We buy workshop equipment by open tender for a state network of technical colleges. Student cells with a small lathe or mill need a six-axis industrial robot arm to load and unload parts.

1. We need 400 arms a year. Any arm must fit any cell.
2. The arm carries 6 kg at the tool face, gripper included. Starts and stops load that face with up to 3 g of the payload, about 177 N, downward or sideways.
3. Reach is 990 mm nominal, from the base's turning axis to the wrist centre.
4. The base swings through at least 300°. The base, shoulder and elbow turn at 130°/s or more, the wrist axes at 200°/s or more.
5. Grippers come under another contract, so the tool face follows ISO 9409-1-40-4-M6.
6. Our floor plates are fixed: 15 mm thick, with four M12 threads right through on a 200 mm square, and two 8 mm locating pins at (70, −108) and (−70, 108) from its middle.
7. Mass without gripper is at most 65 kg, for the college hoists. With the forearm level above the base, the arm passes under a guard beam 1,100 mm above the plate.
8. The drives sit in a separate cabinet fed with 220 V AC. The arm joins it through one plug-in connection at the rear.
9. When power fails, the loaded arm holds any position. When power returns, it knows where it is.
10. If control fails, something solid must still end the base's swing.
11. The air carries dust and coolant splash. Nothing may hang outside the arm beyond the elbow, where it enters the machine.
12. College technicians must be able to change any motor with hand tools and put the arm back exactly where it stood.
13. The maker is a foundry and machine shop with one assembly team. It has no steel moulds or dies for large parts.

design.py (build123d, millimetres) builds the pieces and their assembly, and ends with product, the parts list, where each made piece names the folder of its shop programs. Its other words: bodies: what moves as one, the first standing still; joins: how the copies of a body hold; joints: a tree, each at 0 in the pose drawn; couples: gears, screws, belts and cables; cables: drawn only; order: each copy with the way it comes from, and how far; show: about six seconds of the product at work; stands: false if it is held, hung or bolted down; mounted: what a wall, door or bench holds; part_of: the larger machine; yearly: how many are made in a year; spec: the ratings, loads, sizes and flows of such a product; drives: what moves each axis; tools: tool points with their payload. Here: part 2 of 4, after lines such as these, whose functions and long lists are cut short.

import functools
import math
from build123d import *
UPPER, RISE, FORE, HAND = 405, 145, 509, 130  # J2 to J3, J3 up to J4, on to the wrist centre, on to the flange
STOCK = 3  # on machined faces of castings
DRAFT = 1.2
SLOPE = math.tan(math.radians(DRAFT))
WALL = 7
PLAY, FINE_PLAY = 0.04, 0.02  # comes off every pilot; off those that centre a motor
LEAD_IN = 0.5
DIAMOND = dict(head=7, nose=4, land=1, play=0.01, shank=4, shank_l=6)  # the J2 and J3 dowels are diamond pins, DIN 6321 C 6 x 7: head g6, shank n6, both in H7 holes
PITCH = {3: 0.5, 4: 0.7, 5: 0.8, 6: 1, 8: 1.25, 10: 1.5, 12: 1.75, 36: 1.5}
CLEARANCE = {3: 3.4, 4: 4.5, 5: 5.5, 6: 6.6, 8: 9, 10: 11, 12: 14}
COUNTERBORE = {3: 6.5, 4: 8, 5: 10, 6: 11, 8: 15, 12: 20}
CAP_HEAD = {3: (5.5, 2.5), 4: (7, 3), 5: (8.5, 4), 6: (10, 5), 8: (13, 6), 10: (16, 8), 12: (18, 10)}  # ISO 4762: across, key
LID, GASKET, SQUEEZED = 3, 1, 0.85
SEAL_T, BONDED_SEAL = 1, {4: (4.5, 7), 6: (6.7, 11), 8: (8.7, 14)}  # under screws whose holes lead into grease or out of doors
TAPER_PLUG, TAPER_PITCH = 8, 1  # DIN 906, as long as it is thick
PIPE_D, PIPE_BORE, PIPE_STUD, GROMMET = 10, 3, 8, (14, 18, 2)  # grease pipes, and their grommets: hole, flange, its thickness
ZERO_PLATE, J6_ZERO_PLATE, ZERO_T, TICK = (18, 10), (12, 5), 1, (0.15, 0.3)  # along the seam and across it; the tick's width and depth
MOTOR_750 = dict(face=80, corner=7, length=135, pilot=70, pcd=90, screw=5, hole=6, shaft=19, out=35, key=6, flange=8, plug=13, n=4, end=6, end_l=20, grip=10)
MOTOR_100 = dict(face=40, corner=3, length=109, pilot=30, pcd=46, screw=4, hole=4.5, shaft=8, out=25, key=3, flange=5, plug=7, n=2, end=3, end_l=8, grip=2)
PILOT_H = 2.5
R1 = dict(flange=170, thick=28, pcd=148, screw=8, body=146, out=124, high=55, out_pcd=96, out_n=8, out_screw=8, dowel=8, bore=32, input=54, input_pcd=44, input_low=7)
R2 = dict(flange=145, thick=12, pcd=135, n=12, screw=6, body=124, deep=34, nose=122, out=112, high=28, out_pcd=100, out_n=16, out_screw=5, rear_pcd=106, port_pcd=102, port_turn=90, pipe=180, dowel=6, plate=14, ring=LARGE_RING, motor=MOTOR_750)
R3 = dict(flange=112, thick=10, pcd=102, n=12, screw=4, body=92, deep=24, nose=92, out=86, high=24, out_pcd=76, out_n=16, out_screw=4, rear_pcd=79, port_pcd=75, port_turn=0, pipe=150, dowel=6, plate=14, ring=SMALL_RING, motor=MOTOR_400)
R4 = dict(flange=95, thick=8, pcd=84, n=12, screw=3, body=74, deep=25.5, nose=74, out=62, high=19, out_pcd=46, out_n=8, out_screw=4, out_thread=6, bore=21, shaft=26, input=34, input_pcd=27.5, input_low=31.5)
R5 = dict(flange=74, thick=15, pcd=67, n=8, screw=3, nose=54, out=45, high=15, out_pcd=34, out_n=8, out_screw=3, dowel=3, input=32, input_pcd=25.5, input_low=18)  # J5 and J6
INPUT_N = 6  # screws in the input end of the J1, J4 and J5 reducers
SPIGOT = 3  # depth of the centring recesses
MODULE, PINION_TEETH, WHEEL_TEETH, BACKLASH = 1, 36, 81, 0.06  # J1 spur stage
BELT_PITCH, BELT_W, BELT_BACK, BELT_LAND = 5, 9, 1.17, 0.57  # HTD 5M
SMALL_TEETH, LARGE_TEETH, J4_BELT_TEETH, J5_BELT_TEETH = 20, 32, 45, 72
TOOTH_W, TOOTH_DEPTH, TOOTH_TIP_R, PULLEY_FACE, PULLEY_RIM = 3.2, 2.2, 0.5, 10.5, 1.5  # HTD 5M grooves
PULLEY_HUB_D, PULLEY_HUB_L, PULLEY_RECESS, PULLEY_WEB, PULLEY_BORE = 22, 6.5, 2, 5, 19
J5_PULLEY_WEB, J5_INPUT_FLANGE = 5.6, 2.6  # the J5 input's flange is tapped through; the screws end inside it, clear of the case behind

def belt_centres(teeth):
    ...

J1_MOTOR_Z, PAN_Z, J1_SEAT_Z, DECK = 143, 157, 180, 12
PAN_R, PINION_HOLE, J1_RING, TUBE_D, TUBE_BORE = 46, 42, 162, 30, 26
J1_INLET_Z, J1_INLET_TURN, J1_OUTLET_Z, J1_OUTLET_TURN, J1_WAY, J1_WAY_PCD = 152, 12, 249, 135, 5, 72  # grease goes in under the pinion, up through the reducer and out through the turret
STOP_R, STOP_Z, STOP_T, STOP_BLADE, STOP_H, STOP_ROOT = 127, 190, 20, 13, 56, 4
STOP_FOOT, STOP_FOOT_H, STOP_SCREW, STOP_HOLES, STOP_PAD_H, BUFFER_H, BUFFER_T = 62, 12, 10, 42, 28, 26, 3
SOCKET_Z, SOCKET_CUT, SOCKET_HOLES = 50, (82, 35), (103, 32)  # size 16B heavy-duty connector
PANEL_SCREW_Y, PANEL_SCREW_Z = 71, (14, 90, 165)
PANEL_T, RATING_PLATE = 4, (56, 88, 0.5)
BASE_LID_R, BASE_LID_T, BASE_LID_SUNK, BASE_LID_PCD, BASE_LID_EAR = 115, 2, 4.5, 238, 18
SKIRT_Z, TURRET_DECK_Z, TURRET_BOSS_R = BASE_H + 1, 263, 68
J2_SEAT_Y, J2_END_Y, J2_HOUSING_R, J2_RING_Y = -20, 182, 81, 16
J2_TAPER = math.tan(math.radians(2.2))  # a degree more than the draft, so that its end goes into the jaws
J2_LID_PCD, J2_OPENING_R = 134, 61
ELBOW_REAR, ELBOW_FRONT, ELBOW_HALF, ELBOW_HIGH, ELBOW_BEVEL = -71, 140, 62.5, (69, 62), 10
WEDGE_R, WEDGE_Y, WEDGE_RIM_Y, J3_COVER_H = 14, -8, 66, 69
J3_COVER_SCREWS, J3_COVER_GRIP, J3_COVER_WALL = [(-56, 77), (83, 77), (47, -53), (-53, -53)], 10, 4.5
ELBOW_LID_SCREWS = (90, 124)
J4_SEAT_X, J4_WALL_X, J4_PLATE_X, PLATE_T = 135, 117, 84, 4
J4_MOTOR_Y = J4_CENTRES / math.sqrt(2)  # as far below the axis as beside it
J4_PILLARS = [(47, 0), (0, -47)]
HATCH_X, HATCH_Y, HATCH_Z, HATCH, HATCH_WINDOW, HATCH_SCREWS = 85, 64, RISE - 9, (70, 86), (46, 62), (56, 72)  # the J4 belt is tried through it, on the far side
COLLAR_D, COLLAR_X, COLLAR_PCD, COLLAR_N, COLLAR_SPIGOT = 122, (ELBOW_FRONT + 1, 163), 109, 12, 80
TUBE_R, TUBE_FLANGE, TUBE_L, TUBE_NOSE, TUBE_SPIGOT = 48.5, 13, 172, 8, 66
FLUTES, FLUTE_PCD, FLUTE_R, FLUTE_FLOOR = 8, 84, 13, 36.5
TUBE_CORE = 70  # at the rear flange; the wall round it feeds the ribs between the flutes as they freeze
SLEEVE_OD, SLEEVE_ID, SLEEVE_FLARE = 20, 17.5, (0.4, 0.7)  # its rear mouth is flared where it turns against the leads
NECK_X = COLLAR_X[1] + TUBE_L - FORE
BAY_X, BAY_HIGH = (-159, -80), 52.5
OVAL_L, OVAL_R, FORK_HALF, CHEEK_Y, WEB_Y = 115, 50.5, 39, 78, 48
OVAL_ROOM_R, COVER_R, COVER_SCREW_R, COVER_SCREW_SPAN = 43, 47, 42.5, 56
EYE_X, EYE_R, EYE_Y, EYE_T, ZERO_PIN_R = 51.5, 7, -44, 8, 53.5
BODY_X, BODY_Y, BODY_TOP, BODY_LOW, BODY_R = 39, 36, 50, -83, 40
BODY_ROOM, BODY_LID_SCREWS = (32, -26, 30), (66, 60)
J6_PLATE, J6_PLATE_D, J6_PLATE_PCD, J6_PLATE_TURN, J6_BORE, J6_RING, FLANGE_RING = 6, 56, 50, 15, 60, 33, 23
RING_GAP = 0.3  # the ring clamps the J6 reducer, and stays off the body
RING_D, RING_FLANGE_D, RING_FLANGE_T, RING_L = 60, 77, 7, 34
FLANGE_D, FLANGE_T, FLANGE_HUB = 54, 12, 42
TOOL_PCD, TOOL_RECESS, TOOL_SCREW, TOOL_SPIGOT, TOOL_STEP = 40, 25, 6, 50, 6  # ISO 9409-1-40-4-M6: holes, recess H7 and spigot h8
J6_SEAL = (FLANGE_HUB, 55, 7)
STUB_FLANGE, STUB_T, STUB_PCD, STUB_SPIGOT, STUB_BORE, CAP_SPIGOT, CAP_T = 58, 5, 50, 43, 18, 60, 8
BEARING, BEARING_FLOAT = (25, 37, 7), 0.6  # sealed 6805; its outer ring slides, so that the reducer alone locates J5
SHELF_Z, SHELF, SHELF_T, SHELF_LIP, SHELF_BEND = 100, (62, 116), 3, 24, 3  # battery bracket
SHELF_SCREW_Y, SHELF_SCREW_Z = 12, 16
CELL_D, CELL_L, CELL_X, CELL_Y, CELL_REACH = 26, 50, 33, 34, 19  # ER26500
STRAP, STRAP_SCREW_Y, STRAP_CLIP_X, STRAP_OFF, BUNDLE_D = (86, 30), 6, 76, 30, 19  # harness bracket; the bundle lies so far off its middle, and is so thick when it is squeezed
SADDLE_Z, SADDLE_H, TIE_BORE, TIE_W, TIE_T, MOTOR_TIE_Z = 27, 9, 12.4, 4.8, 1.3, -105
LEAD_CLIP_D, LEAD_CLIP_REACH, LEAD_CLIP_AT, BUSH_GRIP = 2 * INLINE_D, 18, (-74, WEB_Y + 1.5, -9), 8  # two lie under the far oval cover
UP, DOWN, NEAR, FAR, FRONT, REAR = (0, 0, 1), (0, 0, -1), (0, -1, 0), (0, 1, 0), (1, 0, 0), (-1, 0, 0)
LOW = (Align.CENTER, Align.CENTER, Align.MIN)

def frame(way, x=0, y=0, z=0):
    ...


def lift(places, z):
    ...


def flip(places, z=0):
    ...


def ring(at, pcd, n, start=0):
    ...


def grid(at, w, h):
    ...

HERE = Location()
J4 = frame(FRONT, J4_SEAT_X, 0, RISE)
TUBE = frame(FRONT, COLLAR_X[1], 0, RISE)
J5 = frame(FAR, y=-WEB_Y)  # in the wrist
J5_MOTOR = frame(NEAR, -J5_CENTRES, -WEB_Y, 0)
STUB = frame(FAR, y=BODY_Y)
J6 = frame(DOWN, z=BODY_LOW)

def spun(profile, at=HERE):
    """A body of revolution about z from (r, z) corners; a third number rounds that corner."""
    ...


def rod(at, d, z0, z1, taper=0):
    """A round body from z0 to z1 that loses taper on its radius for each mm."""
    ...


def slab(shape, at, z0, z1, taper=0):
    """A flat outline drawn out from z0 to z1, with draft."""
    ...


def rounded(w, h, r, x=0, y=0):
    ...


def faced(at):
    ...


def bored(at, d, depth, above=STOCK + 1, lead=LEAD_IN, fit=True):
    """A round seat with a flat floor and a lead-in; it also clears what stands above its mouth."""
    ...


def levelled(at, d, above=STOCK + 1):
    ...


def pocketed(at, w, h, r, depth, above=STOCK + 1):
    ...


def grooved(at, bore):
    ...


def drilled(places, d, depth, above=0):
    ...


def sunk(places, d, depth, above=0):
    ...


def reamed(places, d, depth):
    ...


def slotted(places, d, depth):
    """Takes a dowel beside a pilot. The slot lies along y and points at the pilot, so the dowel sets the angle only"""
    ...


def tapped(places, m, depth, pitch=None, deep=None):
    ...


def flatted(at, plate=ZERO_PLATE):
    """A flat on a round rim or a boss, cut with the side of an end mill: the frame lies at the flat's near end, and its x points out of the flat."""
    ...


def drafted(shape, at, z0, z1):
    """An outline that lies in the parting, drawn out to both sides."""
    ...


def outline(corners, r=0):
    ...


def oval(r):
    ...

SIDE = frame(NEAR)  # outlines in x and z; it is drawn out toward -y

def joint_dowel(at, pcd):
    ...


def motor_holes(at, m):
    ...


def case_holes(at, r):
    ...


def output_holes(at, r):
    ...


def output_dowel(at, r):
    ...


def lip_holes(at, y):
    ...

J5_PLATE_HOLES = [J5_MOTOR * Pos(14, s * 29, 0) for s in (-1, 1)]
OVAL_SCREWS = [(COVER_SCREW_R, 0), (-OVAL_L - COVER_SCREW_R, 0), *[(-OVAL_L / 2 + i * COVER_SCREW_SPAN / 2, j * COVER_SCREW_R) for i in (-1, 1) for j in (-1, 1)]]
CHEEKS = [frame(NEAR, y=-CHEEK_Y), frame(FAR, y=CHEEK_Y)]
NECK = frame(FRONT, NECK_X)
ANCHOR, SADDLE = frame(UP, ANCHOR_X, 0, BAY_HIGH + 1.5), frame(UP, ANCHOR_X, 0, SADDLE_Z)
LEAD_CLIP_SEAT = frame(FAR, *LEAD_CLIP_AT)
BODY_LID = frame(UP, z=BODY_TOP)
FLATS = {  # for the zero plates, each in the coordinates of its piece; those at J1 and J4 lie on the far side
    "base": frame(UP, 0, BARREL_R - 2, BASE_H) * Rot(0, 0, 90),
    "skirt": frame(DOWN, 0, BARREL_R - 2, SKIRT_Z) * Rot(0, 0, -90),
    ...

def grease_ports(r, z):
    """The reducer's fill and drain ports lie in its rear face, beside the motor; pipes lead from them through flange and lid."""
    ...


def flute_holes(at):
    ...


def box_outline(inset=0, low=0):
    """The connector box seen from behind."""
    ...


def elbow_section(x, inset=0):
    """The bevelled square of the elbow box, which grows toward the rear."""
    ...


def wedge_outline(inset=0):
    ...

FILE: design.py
# ---------------------------------------------------------------- forearm tube: sand casting along z, flutes formed by cores
def flute():
    """A scoop that runs out toward the elbow, and leaves room for a screw head and its key behind the front flange."""
    end, start = TUBE_L - TUBE_NOSE, TUBE_FLANGE + 4
    bend = ((end - start) ** 2 + (TUBE_R - FLUTE_FLOOR) ** 2) / (2 * (TUBE_R - FLUTE_FLOOR))
    with BuildPart() as scoop:
        with BuildSketch(Plane.XY.offset(end)):
            with Locations((FLUTE_FLOOR + FLUTE_R, 0)):
                Circle(FLUTE_R)
        revolve(axis=Axis((FLUTE_FLOOR + bend, 0, end), (0, -1, 0)), revolution_arc=math.degrees(math.asin((end - start) / bend)))
    return scoop.part


@functools.cache
def tube_skin():
    r, stock = COLLAR_D / 2 + 2, 2
    with BuildPart() as skin:
        add(spun([(0, -stock), (r - 0.4, -stock), (r, TUBE_FLANGE + 1.5), (TUBE_R, TUBE_FLANGE + 1.5, 1.5), (TUBE_R, TUBE_L + stock), (TUBE_SPIGOT / 2 + stock, TUBE_L + stock), (TUBE_SPIGOT / 2 + stock, TUBE_L + SPIGOT + stock), (0, TUBE_L + SPIGOT + stock)]))
        add([Rot(0, 0, (k + 0.5) * 360 / FLUTES) * flute() for k in range(FLUTES)], mode=Mode.SUBTRACT)
    return skin.part


def tube_room():
    rear, front = TUBE_CORE / 2, FLUTE_FLOOR - 7
    return spun([(0, -3), (rear, -3), (rear, 30), (front + 1, 110), (front, TUBE_L + SPIGOT + 3), (0, TUBE_L + SPIGOT + 3)])


TUBE_ENDS = [  # what the lathe leaves of the two ends
    [(TUBE_CORE / 2 - 1, SPIGOT + 0.5), (COLLAR_SPIGOT / 2, SPIGOT + 0.5), (COLLAR_SPIGOT / 2, LEAD_IN), (COLLAR_SPIGOT / 2 + LEAD_IN, 0), (COLLAR_D / 2, 0), (COLLAR_D / 2, TUBE_FLANGE - 1), (COLLAR_D / 2 - 1, TUBE_FLANGE), (TUBE_R + 1.8, TUBE_FLANGE), (TUBE_R + 1.8, TUBE_FLANGE + 3)],
    [(TUBE_R + 1, TUBE_L), ((TUBE_SPIGOT - PLAY) / 2, TUBE_L), ((TUBE_SPIGOT - PLAY) / 2, TUBE_L + SPIGOT - 1), (TUBE_SPIGOT / 2 - LEAD_IN, TUBE_L + SPIGOT - LEAD_IN), (20, TUBE_L + SPIGOT - LEAD_IN)],
]


@functools.cache
def make_forearm_tube():
    rear, front = TUBE_ENDS
    with BuildPart() as tube:
        add(tube_skin())
        add(tube_room(), mode=Mode.SUBTRACT)
        add(spun([(rear[0][0], -9), *rear, (COLLAR_D, rear[-1][1]), (COLLAR_D, -9)]), mode=Mode.SUBTRACT)
        add(spun([(front[0][0], TUBE_L + 9), *front, (front[-1][0], TUBE_L + 9)]), mode=Mode.SUBTRACT)
        drilled(ring(flip(HERE), COLLAR_PCD, COLLAR_N, 180 / COLLAR_N), CLEARANCE[4], TUBE_FLANGE + 1.5)
        slotted(flip(joint_dowel(HERE, COLLAR_PCD - 6)), 4, 6)
        drilled(flute_holes(Pos(0, 0, TUBE_L)), CLEARANCE[4], TUBE_NOSE + 1)
        reamed(joint_dowel(Pos(0, 0, TUBE_L), FLUTE_PCD - 2), 4, 6)
    return tube.part


# ---------------------------------------------------------------- wrist carrier: cored sand casting, parted at z = 0
@functools.cache
def carrier_skin():
    rear, front = BAY_X
    with BuildPart() as fork:
        add(slab(oval(OVAL_R), SIDE, -CHEEK_Y - 2, CHEEK_Y + 2))
        add(slab(rounded(400, 2 * FORK_HALF - 1, 0), HERE, 0, 60, -DRAFT) + slab(rounded(400, 2 * FORK_HALF - 1, 0), HERE, 0, -60, -DRAFT), mode=Mode.SUBTRACT)
    with BuildPart() as skin:
        add(fork.part)
        bay = outline([(rear, 0), (rear + 1.2, -BAY_HIGH, 6), (front - 1.2, -BAY_HIGH, 20), (front, 0), (front - 1.2, BAY_HIGH, 20), (rear + 1.2, BAY_HIGH, 6)])
        add(slab(bay, SIDE, -WEB_Y, WEB_Y) & slab(outline([(-WEB_Y + 1, 0), (-WEB_Y + 2.2, -BAY_HIGH - 0.5, 8), (WEB_Y - 2.2, -BAY_HIGH - 0.5, 8), (WEB_Y - 1, 0), (WEB_Y - 2.2, BAY_HIGH + 0.5, 8), (-WEB_Y + 2.2, BAY_HIGH + 0.5, 8)]), frame(FRONT), rear - 1, front + 1))
        add(spun([(0, -2), (TUBE_R, -2), (TUBE_R, 6), (TUBE_R + 2.5, rear - NECK_X + 10), (0, rear - NECK_X + 10)], NECK))
        add(rod(frame(NEAR, EYE_X, EYE_Y), 2 * EYE_R, -EYE_T / 2, EYE_T / 2))
        add(rod(ANCHOR, 11, -4, 1.5, 0.1))
    return skin.part


@functools.cache
def carrier_room():
    """Belt side, cable side and the J5 motor's bay between them"""
    rear, front = BAY_X
    with BuildPart() as room:
        add([slab(oval(OVAL_ROOM_R), SIDE, s * (WEB_Y + 1.5), s * (CHEEK_Y + 3)) for s in (-1, 1)])
        fillet(room.edges().filter_by(lambda e: abs(e.center().Y) < WEB_Y + 2), 2.5)
        add([rod(frame(NEAR, x, 0, z), 10, -CHEEK_Y - 4, CHEEK_Y + 4) for x, z in OVAL_SCREWS], mode=Mode.SUBTRACT)
        add(slab(rounded(front - rear - 15, 2 * BAY_HIGH - 14, 14, (rear + front + 1) / 2), SIDE, 2 - FORK_HALF, FORK_HALF))
        add(slab(rounded(64, 68, 18, -3 - OVAL_L), SIDE, -WEB_Y - 2, 0))
        add(slab(rounded(56, 46, 4, -3 - OVAL_L), SIDE, 0, WEB_Y + 2))
        add(rod(NECK, TUBE_SPIGOT - 10, -3, rear - NECK_X + 12))
        add([rod(SIDE, R5["nose"] - 2 * STOCK, FORK_HALF - 2, WEB_Y + 2), rod(SIDE, CAP_SPIGOT - 2 * STOCK, 2 - FORK_HALF, -WEB_Y - 2)])
        add(rod(SADDLE, 12, 0, BAY_HIGH - SADDLE_Z), mode=Mode.SUBTRACT)
    return room.part


CAP = frame(FAR, y=WEB_Y)
CAP_HOLES = ring(CAP, R5["pcd"], 4, 45)


@functools.cache
def make_wrist_carrier():
    with BuildPart() as carrier:
        add(carrier_skin())
        add(carrier_room(), mode=Mode.SUBTRACT)
        for cheek in CHEEKS:
            faced(cheek)
            tapped([cheek * Pos(x, z, 0) for x, z in OVAL_SCREWS], 4, 10)
        levelled(flip(J5), R5["flange"] + 2, above=CHEEK_Y - WEB_Y + 1)
        bored(flip(J5), R5["nose"], WEB_Y - FORK_HALF + 2, above=0.02)
        tapped(flip(case_holes(J5, R5)), R5["screw"], 13)
        pocketed(J5_MOTOR * Pos(5, 0, 0), 60, 74, 16, 0, above=2)
        tapped(J5_PLATE_HOLES, 4, 13)
        drilled(frame(NEAR, ZERO_PIN_R, EYE_Y - EYE_T / 2), 3, EYE_T + 1, above=1)  # a pin through it finds the wrist body's hole when J5 points straight ahead
        levelled(CAP, R5["flange"] + 2, above=CHEEK_Y - WEB_Y + 1)
        bored(CAP, CAP_SPIGOT, WEB_Y - FORK_HALF + 2, above=0.02)
        tapped(CAP_HOLES, 3, 13)
        tapped(LEAD_CLIP_SEAT, 4, 7)
        faced(flip(NECK))
        bored(flip(NECK), TUBE_SPIGOT, SPIGOT, above=0.02)
        tapped(flip(flute_holes(NECK)), 4, 10)
        reamed(flip(joint_dowel(NECK, FLUTE_PCD - 2)), 4, 6)
        flatted(ANCHOR * frame(REAR, -7) * Rot(0, 0, -90), (12, 13))
        drilled(ANCHOR, CLEARANCE[4], BAY_HIGH - SADDLE_Z + 2.5)
    return carrier.part


# ---------------------------------------------------------------- wrist body: cored sand casting, parted at x = 0
def body_outline():
    half = [(BODY_X, -BODY_Y + BODY_X * SLOPE, 5), (BODY_X, BODY_Y - BODY_X * SLOPE, 5), (0, BODY_Y + 0.1)]
    return outline([*half, *[(-p[0], -p[1], *p[2:]) for p in half]])


@functools.cache
def body_skin():
    low = BODY_LOW + RING_GAP - 2
    with BuildPart() as skin:
        add(slab(body_outline(), HERE, low, BODY_TOP + 2))
        add(spun([(0, low), (BODY_R, low), (BODY_R, BODY_LOW + 16, 1.5), (BODY_Y - 3, BODY_LOW + 20), (0, BODY_LOW + 20)]) & slab(rounded(2 * BODY_X - 8, 100, 0), HERE, -100, 0))
        add(rod(SIDE, 62, -BODY_Y - 3, BODY_Y + 3) & drafted(rounded(2 * BODY_Y + 4.6, 100, 0), frame(FRONT), -40, 40))
    return skin.part


@functools.cache
def body_room():
    """The J6 motor's room"""
    half, near, far = BODY_ROOM
    with BuildPart() as room:
        add(slab(rounded(2 * half, far - near, 12, 0, (near + far) / 2), HERE, BODY_LOW + 30, BODY_TOP + 3))
        fillet(room.edges().group_by(Axis.Z)[0], 2)
        add([rod(HERE, J6_BORE - 6, BODY_LOW - 3, BODY_LOW + 31), rod(HERE, R5["flange"] - 5, BODY_LOW - 3, BODY_LOW + R5["thick"] - 2.5)])
        add(rod(SIDE, STUB_SPIGOT - 5, -BODY_Y - 3, -20))
    return room.part


J5_HEADS = lift(output_holes(J5, R5), 7)


@functools.cache
def make_wrist_body():
    with BuildPart() as body:
        add(body_skin())
        add(body_room(), mode=Mode.SUBTRACT)
        faced(lift(J6, -RING_GAP))
        bored(lift(J6, -RING_GAP), R5["flange"], R5["thick"] - RING_GAP, above=0.02)
        bored(lift(J6, -R5["thick"]), J6_BORE, 16, above=0.02, lead=0, fit=False)
        tapped(lift(case_holes(J6, R5), -R5["thick"]), R5["screw"], 9)
        faced(BODY_LID)
        tapped(grid(BODY_LID, *BODY_LID_SCREWS), 3, 8)
        levelled(frame(NEAR, y=-BODY_Y), 66, above=3)
        bored(frame(NEAR, y=-BODY_Y), R5["out"], SPIGOT, above=0.02)
        drilled(flip(output_holes(J5, R5)), CLEARANCE[R5["out_screw"]], 8)
        reamed(flip(output_dowel(J5, R5)), 3, 4)
        drilled(frame(NEAR, 0, -BODY_Y, -ZERO_PIN_R), 3, 3, above=1)  # for the zeroing pin
        levelled(STUB, 66, above=3)
        bored(STUB, STUB_SPIGOT, WALL, above=0.02)
        sunk(J5_HEADS, COUNTERBORE[R5["out_screw"]], 0, above=1)
        tapped(ring(STUB, STUB_PCD, 4, 45), 3, 7)
    return body.part


# ---------------------------------------------------------------- turned pieces, about their own z
def rear_holes(at, r):
    return ring(at, r["rear_pcd"], 6, r["port_turn"] + 30)


def flange_profile(r):
    """Motor flange: the motor's pilot goes in at z = 0, the spigot goes into the reducer"""
    out, t, pilot, bore = r["body"] / 2 - 1, r["plate"], r["motor"]["pilot"] / 2, r["motor"]["shaft"] / 2 + 9
    spigot, c = pilot - PLAY / 2, LEAD_IN
    return [(bore, SPIGOT), (pilot, SPIGOT), (pilot, c), (pilot + c, 0), (out - c, 0), (out, c), (out, t - c), (out - c, t), (spigot, t), (spigot, t + PILOT_H - c), (spigot - c, t + PILOT_H), (bore, t + PILOT_H)]


def motor_flange(r):
    m = r["motor"]
    with BuildPart() as flange:
        add(spun(flange_profile(r)))
        grooved(flip(HERE), r["ring"])
        tapped(flip(motor_holes(HERE, m)), m["screw"], r["plate"] + 2)
        grooved(Pos(0, 0, r["plate"]), r["ring"])
        drilled(rear_holes(Pos(0, 0, r["plate"]), r), CLEARANCE[r["screw"]], r["plate"] + 1)
        drilled(grease_ports(r, 0), BONDED_SEAL[6][1] + 0.5, r["plate"] + 1)
    return flange.part


def make_j2_motor_flange():
    return motor_flange(R2)


def make_j3_motor_flange():
    return motor_flange(R3)


def j6_plate_profile():
    """The motor's pilot goes into its bore, and its rim into the reducer's recess; both are turned in one chucking"""
    out, bore, c = (J6_PLATE_D - FINE_PLAY) / 2, MOTOR_100["pilot"] / 2, LEAD_IN
    return [(bore, c), (bore + c, 0), (out - c, 0), (out, c), (out, J6_PLATE - c), (out - c, J6_PLATE), (bore, J6_PLATE)]


def j6_plate_holes(at):
    """On the two sides of the motor that have no plugs."""
    return [p for s in (-1, 1) for p in ring(at, J6_PLATE_PCD, 2, s * J6_PLATE_TURN)]


def make_j6_motor_plate():
    top = Pos(0, 0, J6_PLATE)
    with BuildPart() as plate:
        add(spun(j6_plate_profile()))
        grooved(flip(HERE), J6_RING)
        grooved(top, J6_RING)
        drilled(j6_plate_holes(top), CLEARANCE[3], J6_PLATE + 1)
        tapped(motor_holes(top, MOTOR_100), MOTOR_100["screw"], J6_PLATE + 2)
    return plate.part


GUIDE_LOW, GUIDE_HIGH = J1_MOTOR_Z + 3 - J1_SEAT_Z - R1["high"], TURRET_DECK_Z - 2 - J1_SEAT_Z - R1["high"]


def guide_tube_profile():
    """Leads the harness through J1; pressed into the turret, and the track of the lip seal"""
    r, bore, collar = TUBE_D / 2, TUBE_BORE / 2, TUBE_D / 2 + 1.8
    return [(bore, GUIDE_LOW + 0.6), (bore + 0.6, GUIDE_LOW), (r - 0.6, GUIDE_LOW), (r, GUIDE_LOW + 1.6), (r, 0.2), (collar, 0.2), (collar, SPIGOT), (r + 0.02, SPIGOT), (r + 0.02, GUIDE_HIGH - 1.6), (r - 0.6, GUIDE_HIGH), (bore + 0.6, GUIDE_HIGH), (bore, GUIDE_HIGH - 0.6)]


def make_j1_guide_tube():
    with BuildPart() as tube:
        add(spun(guide_tube_profile()))
    return tube.part


def sleeve_profile():
    """Keeps the wrist cables off the fast J4 input shaft; pressed into the collar"""
    r, bore, low, seat = SLEEVE_OD / 2, SLEEVE_ID / 2, J4_PLATE_X - COLLAR_X[1], J4_SEAT_X + R4["high"] - COLLAR_X[1]
    return [(bore + SLEEVE_FLARE[0], low), (r - 0.6, low), (r - 0.2, low + 1), (r - 0.2, seat - 1), (r + 0.02, seat), (r + 0.02, 0), (r + 2, 0), (r + 2, 2), (bore + 1, 2), (bore, 1), (bore, low + SLEEVE_FLARE[1])]


def make_j4_guide_sleeve():
    with BuildPart() as sleeve:
        add(spun(sleeve_profile()))
    return sleeve.part


J4_IN_COLLAR = TUBE.inverse() * J4


def collar_profile():
    out, low, seat, c = COLLAR_D / 2, COLLAR_X[0] - COLLAR_X[1], J4_SEAT_X + R4["high"] - COLLAR_X[1], LEAD_IN
    bore, pilot, skirt, spigot = SLEEVE_OD / 2, R4["out"] / 2, R4["flange"] / 2 + 2, (COLLAR_SPIGOT - PLAY) / 2
    return [(bore, seat), (pilot, seat), (pilot, seat - SPIGOT + c), (pilot + c, seat - SPIGOT), (skirt, seat - SPIGOT), (skirt, low), (out - c, low), (out, low + c), (out, 0), (spigot, 0), (spigot, SPIGOT - c), (spigot - c, SPIGOT), (pilot, SPIGOT), (pilot, 0), (bore + c, 0), (bore, -c)]


def collar_holes(at):
    return ring(at, COLLAR_PCD, COLLAR_N, 180 / COLLAR_N)


def make_j4_collar():
    with BuildPart() as collar:
        add(spun(collar_profile()))
        tapped(collar_holes(HERE), 4, 14)
        reamed(joint_dowel(HERE, COLLAR_PCD - 6), 4, 6)
        drilled(flip(output_holes(J4_IN_COLLAR, R4)), CLEARANCE[R4["out_screw"]], 10)
        flatted(FLATS["collar"])
    return collar.part


STUB_SHOULDER = WEB_Y - SPIGOT - BODY_Y


def stub_profile():
    bore, spigot, out, journal, c = STUB_BORE / 2, (STUB_SPIGOT - PLAY) / 2, STUB_FLANGE / 2, BEARING[0] / 2 + 0.005, LEAD_IN
    end = STUB_SHOULDER + BEARING[2] + 1
    return [(bore, 2 - SPIGOT), (bore + 2, -SPIGOT), (spigot - c, -SPIGOT), (spigot, c - SPIGOT), (spigot, 0), (out, 0), (out, STUB_T - c), (out - c, STUB_T), (journal + 1.7, STUB_T), (journal + 1.7, STUB_SHOULDER), (journal, STUB_SHOULDER), (journal, end - 0.8), (journal - 0.8, end), (bore + 1.5, end), (bore, end - 1.5)]

def make_j5_stub_shaft():
    with BuildPart() as stub:
        add(spun(stub_profile()))
        drilled(ring(Pos(0, 0, STUB_T), STUB_PCD, 4, 45), CLEARANCE[3], STUB_T + 1)
    return stub.part


def cap_profile():
    seat, spigot, out, c = BEARING[1] / 2 + 0.012, (CAP_SPIGOT - PLAY) / 2, R5["flange"] / 2, LEAD_IN
    shoulder = BEARING[2] - SPIGOT + BEARING_FLOAT
    return [(seat - 1.5, shoulder), (seat, shoulder), (seat, c - SPIGOT), (seat + c, -SPIGOT), (spigot - c, -SPIGOT), (spigot, c - SPIGOT), (spigot, 0), (out, 0), (out, CAP_T - c), (out - c, CAP_T), (seat, CAP_T), (seat - 1.5, CAP_T - 1.5)]


def make_j5_bearing_cap():
    with BuildPart() as cap:
        add(spun(cap_profile()))
        drilled(ring(Pos(0, 0, CAP_T), R5["pcd"], 4, 45), CLEARANCE[3], CAP_T + 1)
    return cap.part


def retaining_ring_profile():
    nose, seal, out, c = R5["nose"] / 2, J6_SEAL[1] / 2, RING_D / 2, LEAD_IN
    seat, flange = RING_L - J6_SEAL[2] - 1, RING_FLANGE_D / 2
    return [(nose, R5["high"] - 2), (nose, c), (nose + c, 0), (flange, 0), (flange, RING_FLANGE_T - c), (flange - c, RING_FLANGE_T), (out, RING_FLANGE_T), (out, RING_L - c), (out - c, RING_L), (seal + c, RING_L), (seal, RING_L - 1), (seal, seat), (nose - 3, seat), (nose - 3, R5["high"] - 2)]


def make_j6_retaining_ring():
    with BuildPart() as keeper:
        add(spun(retaining_ring_profile()))
        drilled(case_holes(flip(HERE), R5), CLEARANCE[R5["screw"]], RING_FLANGE_T + 1)
        flatted(FLATS["ring"], J6_ZERO_PLATE)
    return keeper.part


TOOL_FACE, TOOL_SUNK, OUTPUT_BORE = HAND + BODY_LOW, 7, 21


def tool_flange_profile():
    hub, out, spigot, nose, seat, c = FLANGE_HUB / 2, FLANGE_D / 2, (OUTPUT_BORE - PLAY) / 2, (TOOL_SPIGOT - FINE_PLAY) / 2, R5["high"], LEAD_IN
    back, step = TOOL_FACE - FLANGE_T, TOOL_FACE - TOOL_STEP
    return [(0, seat - 2), (spigot - c, seat - 2), (spigot, seat - 2 + c), (spigot, seat), (hub - 0.8, seat), (hub, seat + 2), (hub, back), (out - c, back), (out, back + c), (out, step - c), (out - c, step), (nose, step), (nose, TOOL_FACE - c), (nose - c, TOOL_FACE), (0, TOOL_FACE)]


def make_tool_flange():
    face = Pos(0, 0, TOOL_FACE)
    with BuildPart() as flange:
        add(spun(tool_flange_profile()))
        grooved(flip(HERE, R5["high"]), FLANGE_RING)
        bored(face, TOOL_RECESS, 6, above=0.02)
        tapped(ring(face, TOOL_PCD, 4, 45), TOOL_SCREW, 8)
        reamed(face * Pos(TOOL_PCD / 2, 0, 0), TOOL_SCREW, 6)
        holes = lift(output_holes(HERE, R5), TOOL_FACE - R5["high"])
        sunk(holes, COUNTERBORE[R5["out_screw"]], TOOL_SUNK)
        drilled(flip(output_holes(HERE, R5)), CLEARANCE[R5["out_screw"]], TOOL_FACE - TOOL_SUNK - R5["high"] + 1)
        reamed(flip(output_dowel(HERE, R5)), R5["dowel"], 4)
        flatted(FLATS["flange"], J6_ZERO_PLATE)
    return flange.part


# ---------------------------------------------------------------- gears and pulleys
def gear_outline(teeth):
    pitch = MODULE * teeth / 2
    base, tip, root = pitch * math.cos(math.radians(20)), pitch + MODULE, pitch - 1.25 * MODULE
    roll = lambda r: math.sqrt(max(r * r / base**2 - 1, 0)) - math.acos(min(base / r, 1))
    half = lambda r: (math.pi * MODULE / 2 - BACKLASH) / (2 * pitch) + roll(pitch) - roll(r)
    polar = lambda r, a: (r * math.cos(a), r * math.sin(a))
    radii, step, edges = (root, (root + tip) / 2, tip), 2 * math.pi / teeth, []
    for k in range(teeth):
        up, down = [polar(r, k * step - half(r)) for r in radii], [polar(r, k * step + half(r)) for r in radii[::-1]]
        edges += [Edge.make_three_point_arc(*up), Edge.make_line(up[-1], down[0]), Edge.make_three_point_arc(*down), Edge.make_line(down[-1], polar(root, (k + 1) * step - half(root)))]
    return Face(Wire(edges))


def keyway(m):
    """DIN 6885: width, and depth from the axis."""
    return m["key"], m["shaft"] / 2 + {3: 1.4, 5: 2.3, 6: 2.8}[m["key"]]


def key_top(m):
    return keyway(m)[1] - 0.3


def keyed_bore(m, z0, z1):
    w, to = keyway(m)
    return rod(HERE, m["shaft"], z0, z1) + slab(rounded(to, w, 0, to / 2), HERE, z0, z1)


PINION_HUB_D, PINION_HUB_L, PINION_FACE, PINION_Z, WHEEL_FACE = 33, 12, 16, 6, 12
PINION_SCREW = frame(FRONT, PINION_HUB_D / 2, 0, PINION_HUB_L / 2)


def pinion_profile():
    bore, hub, tip, top = MOTOR_750["shaft"] / 2, PINION_HUB_D / 2, MODULE * (PINION_TEETH + 2) / 2, PINION_HUB_L + PINION_FACE
    return [(bore, LEAD_IN), (bore + LEAD_IN, 0), (hub - LEAD_IN, 0), (hub, LEAD_IN), (hub, PINION_HUB_L), (tip, PINION_HUB_L), (tip, top - 0.6), (tip - 0.6, top), (bore, top)]


def make_j1_pinion():
    with BuildPart() as pinion:
        add(spun(pinion_profile()))
        add(slab(gear_outline(PINION_TEETH), HERE, -1, 40), mode=Mode.INTERSECT)
        add(keyed_bore(MOTOR_750, -1, 40), mode=Mode.SUBTRACT)
        tapped(PINION_SCREW, 4, 8)
    return pinion.part


def wheel_profile():
    bore, recess, tip = R1["bore"] / 2, R1["input"] / 2, MODULE * (WHEEL_TEETH + 2) / 2
    return [(bore, 0), (tip - 0.6, 0), (tip, 0.6), (tip, WHEEL_FACE), (recess + LEAD_IN, WHEEL_FACE), (recess, WHEEL_FACE - LEAD_IN), (recess, WHEEL_FACE - 2), (bore, WHEEL_FACE - 2)]


WHEEL_HOLES = ring(flip(HERE), R1["input_pcd"], INPUT_N)


def make_j1_wheel():
    with BuildPart() as wheel:
        add(spun(wheel_profile()))
        add(slab(gear_outline(WHEEL_TEETH), HERE, -1, 20), mode=Mode.INTERSECT)
        drilled(WHEEL_HOLES, CLEARANCE[4], WHEEL_FACE - 1)
    return wheel.part


def pulley_r(teeth):
    return teeth * BELT_PITCH / (2 * math.pi) - BELT_LAND


def groove_points(teeth):
    """Half a groove: its root, the point where the root's arc runs into the tip's, and the crest."""
    r, half = pulley_r(teeth), TOOTH_W / 2
    root, centre, tip = r - TOOTH_DEPTH, r - TOOTH_DEPTH + half, r - TOOTH_TIP_R
    lean = math.acos((centre**2 + tip**2 - (half + TOOTH_TIP_R) ** 2) / (2 * centre * tip))
    ray, middle = Vector(math.cos(lean), math.sin(lean)), Vector(centre, 0)
    return Vector(root, 0), middle + half * (tip * ray - middle).normalized(), r * ray


def pulley_grooves(teeth, z0):
    root, flank, crest = groove_points(teeth)
    out = crest + crest.normalized()
    with BuildSketch() as groove:
        with BuildLine():
            bottom = TangentArc(root, flank, tangent=(0, 1))
            TangentArc(flank, crest, tangent=bottom % 1)
            Polyline(crest, out, (out.X, 0))
            mirror(about=Plane.XZ)
        make_face()
    with BuildSketch() as grooves:
        with PolarLocations(0, teeth):
            add(groove.sketch)
    return slab(grooves.sketch, HERE, z0, z0 + PULLEY_FACE + 1)


PULLEY_SCREW = frame(FRONT, PULLEY_HUB_D / 2, 0, PULLEY_HUB_L / 2)
SMALL_TOP, LARGE_TOP = PULLEY_HUB_L + PULLEY_RIM + PULLEY_FACE, PULLEY_RIM + PULLEY_FACE


def motor_pulley_profile():
    bore, hub, r, rim = MOTOR_100["shaft"] / 2, PULLEY_HUB_D / 2, pulley_r(SMALL_TEETH), PULLEY_HUB_L + PULLEY_RIM
    return [(bore, 0), (hub - LEAD_IN, 0), (hub, LEAD_IN), (hub, PULLEY_HUB_L), (r + 2.4, PULLEY_HUB_L), (r + 2.4, rim), (r, rim), (r, SMALL_TOP - LEAD_IN), (r - LEAD_IN, SMALL_TOP), (bore, SMALL_TOP)]


def make_motor_pulley():
    with BuildPart() as pulley:
        add(spun(motor_pulley_profile()))
        add([pulley_grooves(SMALL_TEETH, PULLEY_HUB_L + PULLEY_RIM), keyed_bore(MOTOR_100, -1, 30)], mode=Mode.SUBTRACT)
        tapped(PULLEY_SCREW, 3, 8.5)
    return pulley.part


PULLEY_SEAT = LARGE_TOP - PULLEY_RECESS
PULLEY_HOLES = ring(Pos(0, 0, PULLEY_SEAT), R5["input_pcd"], INPUT_N)
J4_PULLEY_HOLES = ring(Pos(0, 0, PULLEY_RECESS + PULLEY_WEB), R4["input_pcd"], INPUT_N)


def reducer_pulley_profile():
    """J5: its flange lies on the side away from the reducer."""
    bore, recess, r, heads = PULLEY_BORE / 2, R5["input"] / 2, pulley_r(LARGE_TEETH), PULLEY_SEAT - J5_PULLEY_WEB
    return [(bore, heads), (recess + 1, heads), (recess + 1, 0), (r + 2.4, 0), (r + 2.4, PULLEY_RIM), (r, PULLEY_RIM), (r, LARGE_TOP - LEAD_IN), (r - LEAD_IN, LARGE_TOP), (recess + LEAD_IN, LARGE_TOP), (recess, LARGE_TOP - LEAD_IN), (recess, PULLEY_SEAT), (bore, PULLEY_SEAT)]


def j4_reducer_pulley_profile():
    """Its flange lies against the reducer, so that the belt slides on from the rear, and the motor's pulley into the belt."""
    bore, recess, r, heads = R4["bore"] / 2, R4["input"] / 2, pulley_r(LARGE_TEETH), PULLEY_RECESS + PULLEY_WEB
    return [(bore, PULLEY_RECESS), (recess, PULLEY_RECESS), (recess, LEAD_IN), (recess + LEAD_IN, 0), (r + 2.4, 0), (r + 2.4, PULLEY_RIM), (r, PULLEY_RIM), (r, LARGE_TOP - LEAD_IN), (r - LEAD_IN, LARGE_TOP), (recess + 1, LARGE_TOP), (recess + 1, heads), (bore, heads)]


def large_pulley(profile, holes, web):
    with BuildPart() as pulley:
        add(spun(profile))
        add(pulley_grooves(LARGE_TEETH, PULLEY_RIM), mode=Mode.SUBTRACT)
        drilled(holes, CLEARANCE[3], web + 1)
    return pulley.part


def make_reducer_pulley():
    return large_pulley(reducer_pulley_profile(), PULLEY_HOLES, J5_PULLEY_WEB)


def make_j4_reducer_pulley():
    return large_pulley(j4_reducer_pulley_profile(), J4_PULLEY_HOLES, PULLEY_WEB)


# ---------------------------------------------------------------- pieces cut from sheet
def pierced(shape, spots, d, less=None):
    with BuildSketch() as flat:
        add(shape)
        if less:
            add(less, mode=Mode.SUBTRACT)
        with Locations(*spots):
            Circle(d / 2, mode=Mode.SUBTRACT)
    return flat.sketch


def disc(r):
    with BuildSketch() as shape:
        Circle(r)
    return shape.sketch


def spots(places):
    return [(p.position.X, p.position.Y) for p in places]


def sheet(flat, thickness):
    with BuildPart() as part:
        extrude(flat, amount=thickness, dir=UP)
    return part.part


PANEL_SPOTS = [(s * PANEL_SCREW_Y, z) for z in PANEL_SCREW_Z for s in (-1, 1)]
J2_LID_SPOTS, ELBOW_LID_SPOTS, BODY_LID_SPOTS = spots(ring(HERE, J2_LID_PCD, 6)), spots(grid(HERE, *ELBOW_LID_SCREWS)), spots(grid(HERE, *BODY_LID_SCREWS))
HATCH_SPOTS = spots(grid(HERE, *HATCH_SCREWS))
J2_LID_R = J2_HOUSING_R - J2_END_Y * J2_TAPER
BOARD, BOARD_T, BOARD_X, BOARD_HOLES, SPACER_H = (48, 38), 1.6, 35, (39, 29), 5
CELL_PLUGS, OUTPUT_PLUG_X = [(13, -6), (13, 6)], -12


def gasket(shape, opening, holes, pad=10.5, screw=4):
    """Follows the rim, with a pad round each screw"""
    with BuildSketch() as window:
        add(opening)
        with Locations(*holes):
            Circle(pad / 2, mode=Mode.SUBTRACT)
    return sheet(pierced(shape, holes, CLEARANCE[screw], window.sketch), GASKET)


def panel_flat():
    return pierced(box_outline(0.3, 0.3), PANEL_SPOTS, CLEARANCE[4], rounded(*SOCKET_CUT, 3, 0, SOCKET_Z))


SOCKET_SCREWS = grid(Pos(0, SOCKET_Z, PANEL_T), *SOCKET_HOLES)
SHELF_SCREWS = [Pos(s * SHELF_SCREW_Y, SHELF_Z + SHELF_SCREW_Z, PANEL_T) for s in (-1, 1)]


def make_connector_panel():
    with BuildPart() as panel:
        extrude(panel_flat(), amount=PANEL_T, dir=UP)
        tapped(SOCKET_SCREWS, 4, PANEL_T + 2)
        tapped(SHELF_SCREWS, 3, PANEL_T + 2)
    return panel.part


def make_panel_gasket():
    return gasket(box_outline(0.3, 0.3), box_outline(15, 15), PANEL_SPOTS)


def make_base_lid():
    holes = spots(ring(HERE, BASE_LID_PCD, 4, 45))
    with BuildSketch() as shape:
        Circle(BASE_LID_R)
        with Locations(*holes):
            Circle(BASE_LID_EAR / 2)
    return sheet(pierced(shape.sketch, holes, CLEARANCE[4]), BASE_LID_T)


def make_j2_motor_lid():
    return sheet(pierced(pierced(disc(J2_LID_R), J2_LID_SPOTS, CLEARANCE[4]), spots(grease_ports(R2, 0)), GROMMET[0]), LID)


def make_j2_lid_gasket():
    return gasket(disc(J2_LID_R), disc(J2_OPENING_R + 1), J2_LID_SPOTS)


def make_elbow_lid():
    return sheet(pierced(elbow_section(ELBOW_REAR, 0.3), ELBOW_LID_SPOTS, CLEARANCE[4]), LID)


def make_elbow_lid_gasket():
    return gasket(elbow_section(ELBOW_REAR, 0.3), elbow_section(ELBOW_REAR, WALL - 1), ELBOW_LID_SPOTS, 13)


def make_belt_hatch():
    return sheet(pierced(rounded(*HATCH, 7), HATCH_SPOTS, CLEARANCE[4]), LID)


def make_hatch_gasket():
    return gasket(rounded(*HATCH, 7), rounded(*HATCH_WINDOW, 10), HATCH_SPOTS)


def make_j3_cover_gasket():
    return gasket(wedge_outline(WEDGE_RIM_Y * SLOPE), wedge_outline(WALL), J3_COVER_SCREWS, 15)


def make_oval_cover():
    return sheet(pierced(oval(COVER_R), OVAL_SCREWS, CLEARANCE[4]), LID)


def make_oval_gasket():
    return gasket(oval(COVER_R), oval(OVAL_ROOM_R), OVAL_SCREWS)


def make_wrist_lid():
    return sheet(pierced(body_outline(), BODY_LID_SPOTS, CLEARANCE[3]), LID)


def make_wrist_lid_gasket():
    half, near, far = BODY_ROOM
    return gasket(body_outline(), rounded(2 * half, far - near, 12, 0, (near + far) / 2), BODY_LID_SPOTS, 8, 3)


def make_rating_plate():
    return sheet(rounded(*RATING_PLATE[:2], 2), RATING_PLATE[2])


def zero_plate(size):
    with BuildPart() as plate:
        extrude(rounded(*size, 0), amount=ZERO_T, dir=UP)
        add(slab(rounded(TICK[0], size[1] + 1, 0), HERE, ZERO_T - TICK[1], ZERO_T), mode=Mode.SUBTRACT)
    return plate.part


def make_zero_plate():
    return zero_plate(ZERO_PLATE)


def make_j6_zero_plate():
    return zero_plate(J6_ZERO_PLATE)


def stop_flat():
    foot, blade = STOP_FOOT / 2, STOP_BLADE / 2
    half = [(foot, 0), (foot, STOP_FOOT_H, 2), (blade, STOP_FOOT_H, STOP_ROOT), (blade, STOP_H, 2)]
    return outline([*half, *[(-p[0], *p[1:]) for p in half[::-1]]])


STOP_BLOCK_HOLES = [frame(FAR, s * STOP_HOLES / 2, STOP_FOOT_H, STOP_T / 2) for s in (-1, 1)]


def make_stop_block():
    with BuildPart() as block:
        extrude(stop_flat(), amount=STOP_T, dir=UP)
        drilled(STOP_BLOCK_HOLES, CLEARANCE[STOP_SCREW], STOP_FOOT_H + 1)
    return block.part


def make_stop_buffer():
    return sheet(rounded(STOP_T, BUFFER_H, 2), BUFFER_T)


J5_MOTOR_TURN = 90  # its plugs look toward the elbow
SLOT_L = 3  # travel for tightening a belt
J4_SLOTS, J5_SLOTS = [(y - J4_MOTOR_Y, z + J4_MOTOR_Y) for y, z in J4_PILLARS], spots([J5_MOTOR.inverse() * p for p in J5_PLATE_HOLES])


def motor_plate_flat(shape, slots, angle):
    with BuildSketch() as flat:
        add(shape)
        Circle(MOTOR_100["pilot"] / 2 + 0.1, mode=Mode.SUBTRACT)
        with Locations(*slots):
            SlotCenterToCenter(SLOT_L, CLEARANCE[4], rotation=angle, mode=Mode.SUBTRACT)
    return flat.sketch


def j4_plate_flat():
    return motor_plate_flat(outline([(21, -21, 10), (21, 41, 4), (5, 41, 4), (-41, -5, 4), (-41, -21, 4)]), J4_SLOTS, 135)


def j5_plate_flat():
    return motor_plate_flat(rounded(56, 72, 15, 5), J5_SLOTS, 0)


def motor_plate(flat, turn):
    with BuildPart() as plate:
        extrude(flat, amount=PLATE_T, dir=UP)
        tapped(motor_holes(Pos(0, 0, PLATE_T) * Rot(0, 0, turn), MOTOR_100), MOTOR_100["screw"], PLATE_T + 2)
    return plate.part


def make_j4_motor_plate():
    return motor_plate(j4_plate_flat(), 0)


def make_j5_motor_plate():
    return motor_plate(j5_plate_flat(), J5_MOTOR_TURN)


CELL_SCREWS = [Pos(CELL_X, s * (CELL_Y + CELL_REACH), SHELF_T) for s in (-1, 1)]
BOARD_SCREWS = grid(Pos(BOARD_X, 0, SHELF_T), *BOARD_HOLES)
STRAP_CLIP_SCREW = Pos(STRAP_CLIP_X, CELL_REACH - STRAP_OFF, SHELF_T)


def bent_bracket(size, screw_y, taps):
    (deep, wide), t = size, SHELF_T
    with BuildPart() as bracket:
        add(slab(outline([(0, 0, SHELF_BEND + t), (deep, 0), (deep, t), (t, t, SHELF_BEND), (t, SHELF_LIP), (0, SHELF_LIP)]), SIDE, -wide / 2, wide / 2))
        add([rod(p, CLEARANCE[3], -1, t + 1) for p in lip_holes(HERE, screw_y)], mode=Mode.SUBTRACT)
        tapped(taps, 3, t + 2)
    return bracket.part


def make_battery_bracket():
    return bent_bracket(SHELF, SHELF_SCREW_Y, CELL_SCREWS + BOARD_SCREWS)


def make_harness_bracket():
    return bent_bracket(STRAP, STRAP_SCREW_Y, [STRAP_CLIP_SCREW])


def make_battery_board():
    return sheet(pierced(rounded(*BOARD, 0), spots(grid(HERE, *BOARD_HOLES)), 3.2), BOARD_T)


# ---------------------------------------------------------------- bought: servo motors, shaft along +z from the mounting face
STATOR_END, BRAKE_END = 0.53, 0.8  # shares of the length


def motor_notch(m):
    return m["pcd"] / math.sqrt(8) - CAP_HEAD[m["screw"]][0] / 2 - 0.8


def motor_section(m, relieved=True):
    half, c, notch = m["face"] / 2, m["corner"], motor_notch(m)
    corner = [(half, notch), (notch, notch, 3), (notch, half)] if relieved else [(half, half - c), (half - c, half)]
    turned = lambda p, k: (*((p[0], p[1]), (-p[1], p[0]), (-p[0], -p[1]), (p[1], -p[0]))[k], *p[2:])
    return outline([turned(p, k) for k in range(4) for p in corner])


def plug_mouth(m, side):
    """Where the power (1) or encoder (-1) cable enters its plug, from the shaft end; both plugs sit on the rear cap."""
    return Vector(side * m["face"] / 6, m["face"] / 2 + m["plug"] / 2, 20 - m["length"])


def motor_plug(m, side):
    mouth, w, h = plug_mouth(m, side), m["face"] / 4, m["plug"]
    return slab(rounded(w, h, 1.5, mouth.X, mouth.Y), HERE, mouth.Z - 13, mouth.Z) + slab(rounded(w - 2, h, 0, mouth.X, mouth.Y - 2), HERE, mouth.Z - 19, mouth.Z - 6)


def make_motor_stator(m):
    low = -m["length"] * STATOR_END
    with BuildPart() as stator:
        add([slab(motor_section(m, False), HERE, -m["flange"], 0), slab(motor_section(m), HERE, low, -m["flange"]), rod(HERE, m["pilot"] - FINE_PLAY, 0, PILOT_H)])
        add([rod(HERE, m["shaft"] + 0.6, low - 1, 5), rod(HERE, m["face"] / 2 + 1, low + 7, -m["flange"] - 4)], mode=Mode.SUBTRACT)
        add([rod(p, m["hole"], -m["flange"], 1) for p in motor_holes(HERE, m)], mode=Mode.SUBTRACT)
    return stator.part


def make_motor_brake(m):
    with BuildPart() as brake:
        add(slab(motor_section(m), HERE, -m["length"] * BRAKE_END, -m["length"] * STATOR_END))
        add(rod(HERE, m["shaft"] + 0.6, -m["length"], 0), mode=Mode.SUBTRACT)
    return brake.part


def make_motor_encoder(m):
    with BuildPart() as encoder:
        add(slab(motor_section(m), HERE, -m["length"], -m["length"] * BRAKE_END))
        chamfer(encoder.edges().group_by(Axis.Z)[0], 1)
        add([motor_plug(m, side) for side in (1, -1)])
        add(rod(HERE, m["shaft"] + 0.6, -m["length"] * BRAKE_END - 11, 0), mode=Mode.SUBTRACT)
    return encoder.part


def make_motor_rotor(m):
    r, core, low, end = m["shaft"] / 2 - 0.01, m["face"] / 4, -m["length"] * STATOR_END + 8, -m["length"] * BRAKE_END - 10
    with BuildPart() as rotor:
        add(spun([(0, end), (r, end), (r, low), (core, low), (core, -m["flange"] - 5), (r, -m["flange"] - 5), (r, m["out"] - LEAD_IN), (r - LEAD_IN, m["out"]), (0, m["out"])]))
        add(slab(rounded(key_top(m), m["key"] - 0.02, 0, key_top(m) / 2), HERE, 4.5, m["out"] - 0.6))
        add(pins([Pos(0, 0, m["out"])], m["end"], thread_depth(m["end"])), mode=Mode.SUBTRACT)
    return rotor.part


# ---------------------------------------------------------------- bought: reducers, output along +z from the seat
def thread_depth(m):
    return 2.5 * m


def pins(places, d, depth):
    return [rod(p, d, -depth, 1) for p in places]


def make_j1_case():
    r, bore, c = (R1["flange"] - PLAY) / 2, R1["out"] / 2 + 0.3, LEAD_IN
    with BuildPart() as case:
        add(spun([(bore, 0), (r - c, 0), (r, c), (r, R1["thick"]), (R1["body"] / 2, R1["thick"]), (R1["body"] / 2, R1["high"] - 6), (bore, R1["high"] - 6)]))
        add(pins(flip(ring(HERE, R1["pcd"], 8)[1:]), R1["screw"], thread_depth(R1["screw"])), mode=Mode.SUBTRACT)
    return case.part


J1_GRIP = 45


def make_j1_output():
    r, top, inner = (R1["out"] - PLAY) / 2, R1["high"], R1["input"] / 2 + 0.4
    with BuildPart() as carrier:
        add(spun([(inner, 1), (r, 1), (r, top - LEAD_IN), (r - LEAD_IN, top), (TUBE_D / 2 + 0.5, top), (TUBE_D / 2 + 0.5, top - 5), (inner + 4, top - 5), (inner + 4, top - 15), (inner, top - 15)]))
        add(pins(output_holes(HERE, R1), CLEARANCE[R1["out_screw"]], top) + pins(output_dowel(HERE, R1), R1["dowel"], 10), mode=Mode.SUBTRACT)
        add(pins(ring(Pos(0, 0, top), J1_WAY_PCD, 4), J1_WAY, top), mode=Mode.SUBTRACT)
        add([rod(p, COUNTERBORE[R1["out_screw"]], -top, -J1_GRIP) for p in output_holes(HERE, R1)], mode=Mode.SUBTRACT)
    return carrier.part


def input_holes(r):
    return flip(ring(Pos(0, 0, -r["input_low"]), r["input_pcd"], INPUT_N))


def make_j1_input():
    with BuildPart() as shaft:
        add([rod(HERE, R1["input"] - PLAY, -R1["input_low"], R1["high"] - 6), rod(HERE, R1["input"] + 8.7, R1["high"] - 14.9, R1["high"] - 5.1)])
        add([rod(HERE, R1["bore"], -20, 60), *pins(input_holes(R1), 4, thread_depth(4))], mode=Mode.SUBTRACT)
    return shaft.part


def input_d(r):
    return r["motor"]["shaft"] + 12 if "motor" in r else r.get("shaft", 20)


def make_reducer_case(r):
    flange, nose, room, hole, top, c = r["flange"] / 2, (r["nose"] - PLAY) / 2, r["out"] / 2 + 0.4, input_d(r) / 2 + 0.4, r["high"] - 4, LEAD_IN
    if "deep" in r:
        body = (r["body"] - PLAY) / 2
        outside = [(hole, -r["deep"]), (body - 1, -r["deep"]), (body, 1 - r["deep"]), (body, 0), (flange, 0), (flange, r["thick"]), (nose, r["thick"])]
    else:
        flange -= PLAY / 2
        outside = [(hole, -r["thick"]), (flange - c, -r["thick"]), (flange, c - r["thick"]), (flange, 0), (nose, 0)]
    with BuildPart() as case:
        add(spun([*outside, (nose, top - c), (nose - c, top), (room, top), (room, 4), (hole, 4)]))
        add([rod(p, CLEARANCE[r["screw"]], -r["thick"] * ("deep" not in r), r["thick"]) for p in case_holes(HERE, r)], mode=Mode.SUBTRACT)
        if "motor" in r:
            rear = flip(HERE, -r["deep"])
            add(pins([rear], r["motor"]["pilot"], SPIGOT) + pins(rear_holes(rear, r), r["screw"], thread_depth(r["screw"])) + pins(grease_ports(r, -r["deep"]), 6, thread_depth(6)), mode=Mode.SUBTRACT)
    return case.part


J6_RECESS = flip(HERE, -R5["thick"])
J6_THREADS = j6_plate_holes(lift(J6_RECESS, -PILOT_H))


def make_j6_case():
    with BuildPart() as case:
        add(make_reducer_case(R5))
        add(pins([J6_RECESS], J6_PLATE_D, PILOT_H) + pins(J6_THREADS, 3, thread_depth(3)), mode=Mode.SUBTRACT)
    return case.part


def make_reducer_output(r):
    out, bore = (r["out"] - PLAY) / 2, 0 if "motor" in r else input_d(r) / 2 + 0.5
    with BuildPart() as output:
        add(spun([(bore, 4.4), (out, 4.4), (out, r["high"] - LEAD_IN), (out - LEAD_IN, r["high"]), (bore, r["high"])]))
        add(pins(output_holes(HERE, r), r["out_screw"], r.get("out_thread", thread_depth(r["out_screw"]))), mode=Mode.SUBTRACT)
        if "dowel" in r:
            add(pins(output_dowel(HERE, r), r["dowel"], DIAMOND["head"] + 1 if r in (R2, R3) else DOWEL_L[r["dowel"]] / 2), mode=Mode.SUBTRACT)
    return output.part


def end_seat(m):
    return Pos(0, 0, m["out"] + m["grip"])


def make_keyed_input(r, m):
    """The input gear or wave generator, from its motor's face: the end screw draws it down on the end of the shaft."""
    with BuildPart() as hub:
        add(rod(HERE, input_d(r), 4, m["out"] + m["grip"] + m["end"] + 1))
        add([keyed_bore(m, 0, m["out"]), rod(end_seat(m), CLEARANCE[m["end"]], -m["grip"], 0), rod(end_seat(m), COUNTERBORE[m["end"]], 0, 10)], mode=Mode.SUBTRACT)
    return hub.part


def make_pulley_input(r, rear):
    with BuildPart() as shaft:
        add([rod(HERE, input_d(r), -r["input_low"], r["high"] - 3), rod(HERE, r["input"] - PLAY, -r["input_low"], -rear - 0.4)])
        add([rod(HERE, r.get("bore", 8), -50, 50), *pins(input_holes(r), 3, 4.5)], mode=Mode.SUBTRACT)
    return shaft.part


def belt_point(centres, s, h):
    """The point s along the pitch line, clockwise from the top of the small pulley, and h outside it."""
    r1, r2 = (n * BELT_PITCH / (2 * math.pi) for n in (SMALL_TEETH, LARGE_TEETH))
    a = math.asin((r1 - r2) / centres)
    run, wrap = centres * math.cos(a), r2 * (math.pi - 2 * a)
    if s < run:
        return (r1 + h) * math.sin(a) + s * math.cos(a), (r1 + h) * math.cos(a) - s * math.sin(a)
    if s < run + wrap:
        t = math.pi / 2 - a - (s - run) / r2
        return centres + (r2 + h) * math.cos(t), (r2 + h) * math.sin(t)
    s -= run + wrap
    if s < run:
        return centres + (r2 + h) * math.sin(a) - s * math.cos(a), -(r2 + h) * math.cos(a) - s * math.sin(a)
    t = a - math.pi / 2 - (s - run) / r1
    return (r1 + h) * math.cos(t), (r1 + h) * math.sin(t)


def belt_phase(teeth, large):
    """The angle at which a tooth of the belt lies on a pulley."""
    centres = belt_centres(teeth)
    x, y = belt_point(centres, ((int(centres / BELT_PITCH) + 5 if large else teeth - 3) + 0.5) * BELT_PITCH, 0)
    return math.degrees(math.atan2(y, x - centres * large))


def make_belt(teeth):
    centres, tooth = belt_centres(teeth), [(-1.5, 0), (-1.35, 1), (-0.6, 1.9), (0.6, 1.9), (1.35, 1), (1.5, 0)]
    r1, r2 = (n * BELT_PITCH / (2 * math.pi) + BELT_BACK for n in (SMALL_TEETH, LARGE_TEETH))
    a = belt_point(centres, 0, BELT_BACK)
    b = (centres + a[0] * r2 / r1, a[1] * r2 / r1)
    with BuildPart() as belt:
        with BuildSketch(Plane.XY.offset(-BELT_W / 2)):
            with BuildLine():
                Line(a, b)
                ThreePointArc(b, (centres + r2, 0), (b[0], -b[1]))
                Line((b[0], -b[1]), (a[0], -a[1]))
                ThreePointArc((a[0], -a[1]), (-r1, 0), a)
            make_face()
            Polygon(*[belt_point(centres, (k + 0.5) * BELT_PITCH + u, 0.03 - BELT_LAND - depth) for k in range(teeth) for u, depth in tooth][::-1], align=None, mode=Mode.SUBTRACT)
        extrude(amount=BELT_W, dir=UP)
    return belt.part


# ---------------------------------------------------------------- bought: standard parts and fittings
DOWEL_L = {3: 6, 4: 10, 8: 18}


def hexagon(across):
    with BuildSketch() as shape:
        RegularPolygon(across / 2, 6, major_radius=False)
    return shape.sketch


@functools.cache
def make_screw(standard, m, length):
    r, tip = m / 2, 0.6 * PITCH[m]
    shank = [(0, -length), (r - tip, -length), (r, tip - length), (r, 0)]
    head, key = {"ISO4762": CAP_HEAD[m], "ISO7380": (1.9 * m, 0.625 * m), "ISO4026": (m, m / 2)}[standard]
    high = {"ISO4762": m, "ISO7380": 0.55 * m, "ISO4026": 0}[standard]
    top = {"ISO4762": [(head / 2, 0), (head / 2, 0.9 * m), (head / 2 - 0.1 * m, m)], "ISO7380": [(head / 2, 0), (head / 2, 0.1 * m), (0.38 * head, 0.36 * m), (0.22 * head, high)], "ISO4026": []}[standard]
    with BuildPart() as screw:
        add(spun([*shank, *top, (0, high)]))
        add(slab(hexagon(key), HERE, high - (0.55 * high or 0.45 * m), high + 1), mode=Mode.SUBTRACT)
    return screw.part


@functools.cache
def make_dowel(d):
    with BuildPart() as pin:
        Cylinder(d / 2, DOWEL_L[d], align=LOW)
        chamfer(pin.edges().filter_by(GeomType.CIRCLE), 0.1 * d)
    return pin.part

def make_diamond_pin(d):
    """Its shoulder lies at z = 0, under the shank. The head's two lands lie along x, square to the line to the pilot, so it sets the angle only"""
    r, shank, land, tip, end = (d - DIAMOND["play"]) / 2, DIAMOND["shank"] / 2, DIAMOND["land"] / 2, -DIAMOND["head"], DIAMOND["shank_l"]
    waist, nose = land + r * math.tan(math.radians(30)), r - DIAMOND["nose"] * math.tan(math.radians(15))
    with BuildPart() as pin:
        add(spun([(0, tip), (nose, tip), (r, tip + DIAMOND["nose"]), (r, 0), (shank, 0), (shank, end - LEAD_IN), (shank - LEAD_IN, end), (0, end)]))
        add(slab(outline([(r, -land), (r, land), (0, waist), (-r, land), (-r, -land), (0, -waist)]), HERE, tip, end), mode=Mode.INTERSECT)
    return pin.part


def make_bush(bore, outside, high):
    with BuildPart() as bush:
        Cylinder(outside / 2, high, align=LOW)
        Hole(bore / 2)
    return bush.part


def make_cable_bush():
    """Grips the two J6 leads; a flange and a lip keep it in the stub shaft"""
    grip, r, end = BUSH_GRIP / 2, STUB_BORE / 2 + 0.04, STUB_SHOULDER + BEARING[2] + 1
    with BuildPart() as bush:
        add(spun([(r - 1.8, -SPIGOT - 1), (r - 0.4, -SPIGOT - 1), (r + 0.8, 0.8 - SPIGOT), (r, 2 - SPIGOT), (r, end), (r + 2.5, end), (r + 2.5, end + 1.5), (grip, end + 1.5, 1.4), (grip, end - 7)]))
    return bush.part


def make_taper_plug():
    with BuildPart() as plug:
        add(rod(HERE, TAPER_PLUG, -TAPER_PLUG, 0))
        chamfer(plug.edges().filter_by(GeomType.CIRCLE), 0.6)
        add(slab(hexagon(TAPER_PLUG / 2), HERE, -TAPER_PLUG / 2, 1), mode=Mode.SUBTRACT)
    return plug.part
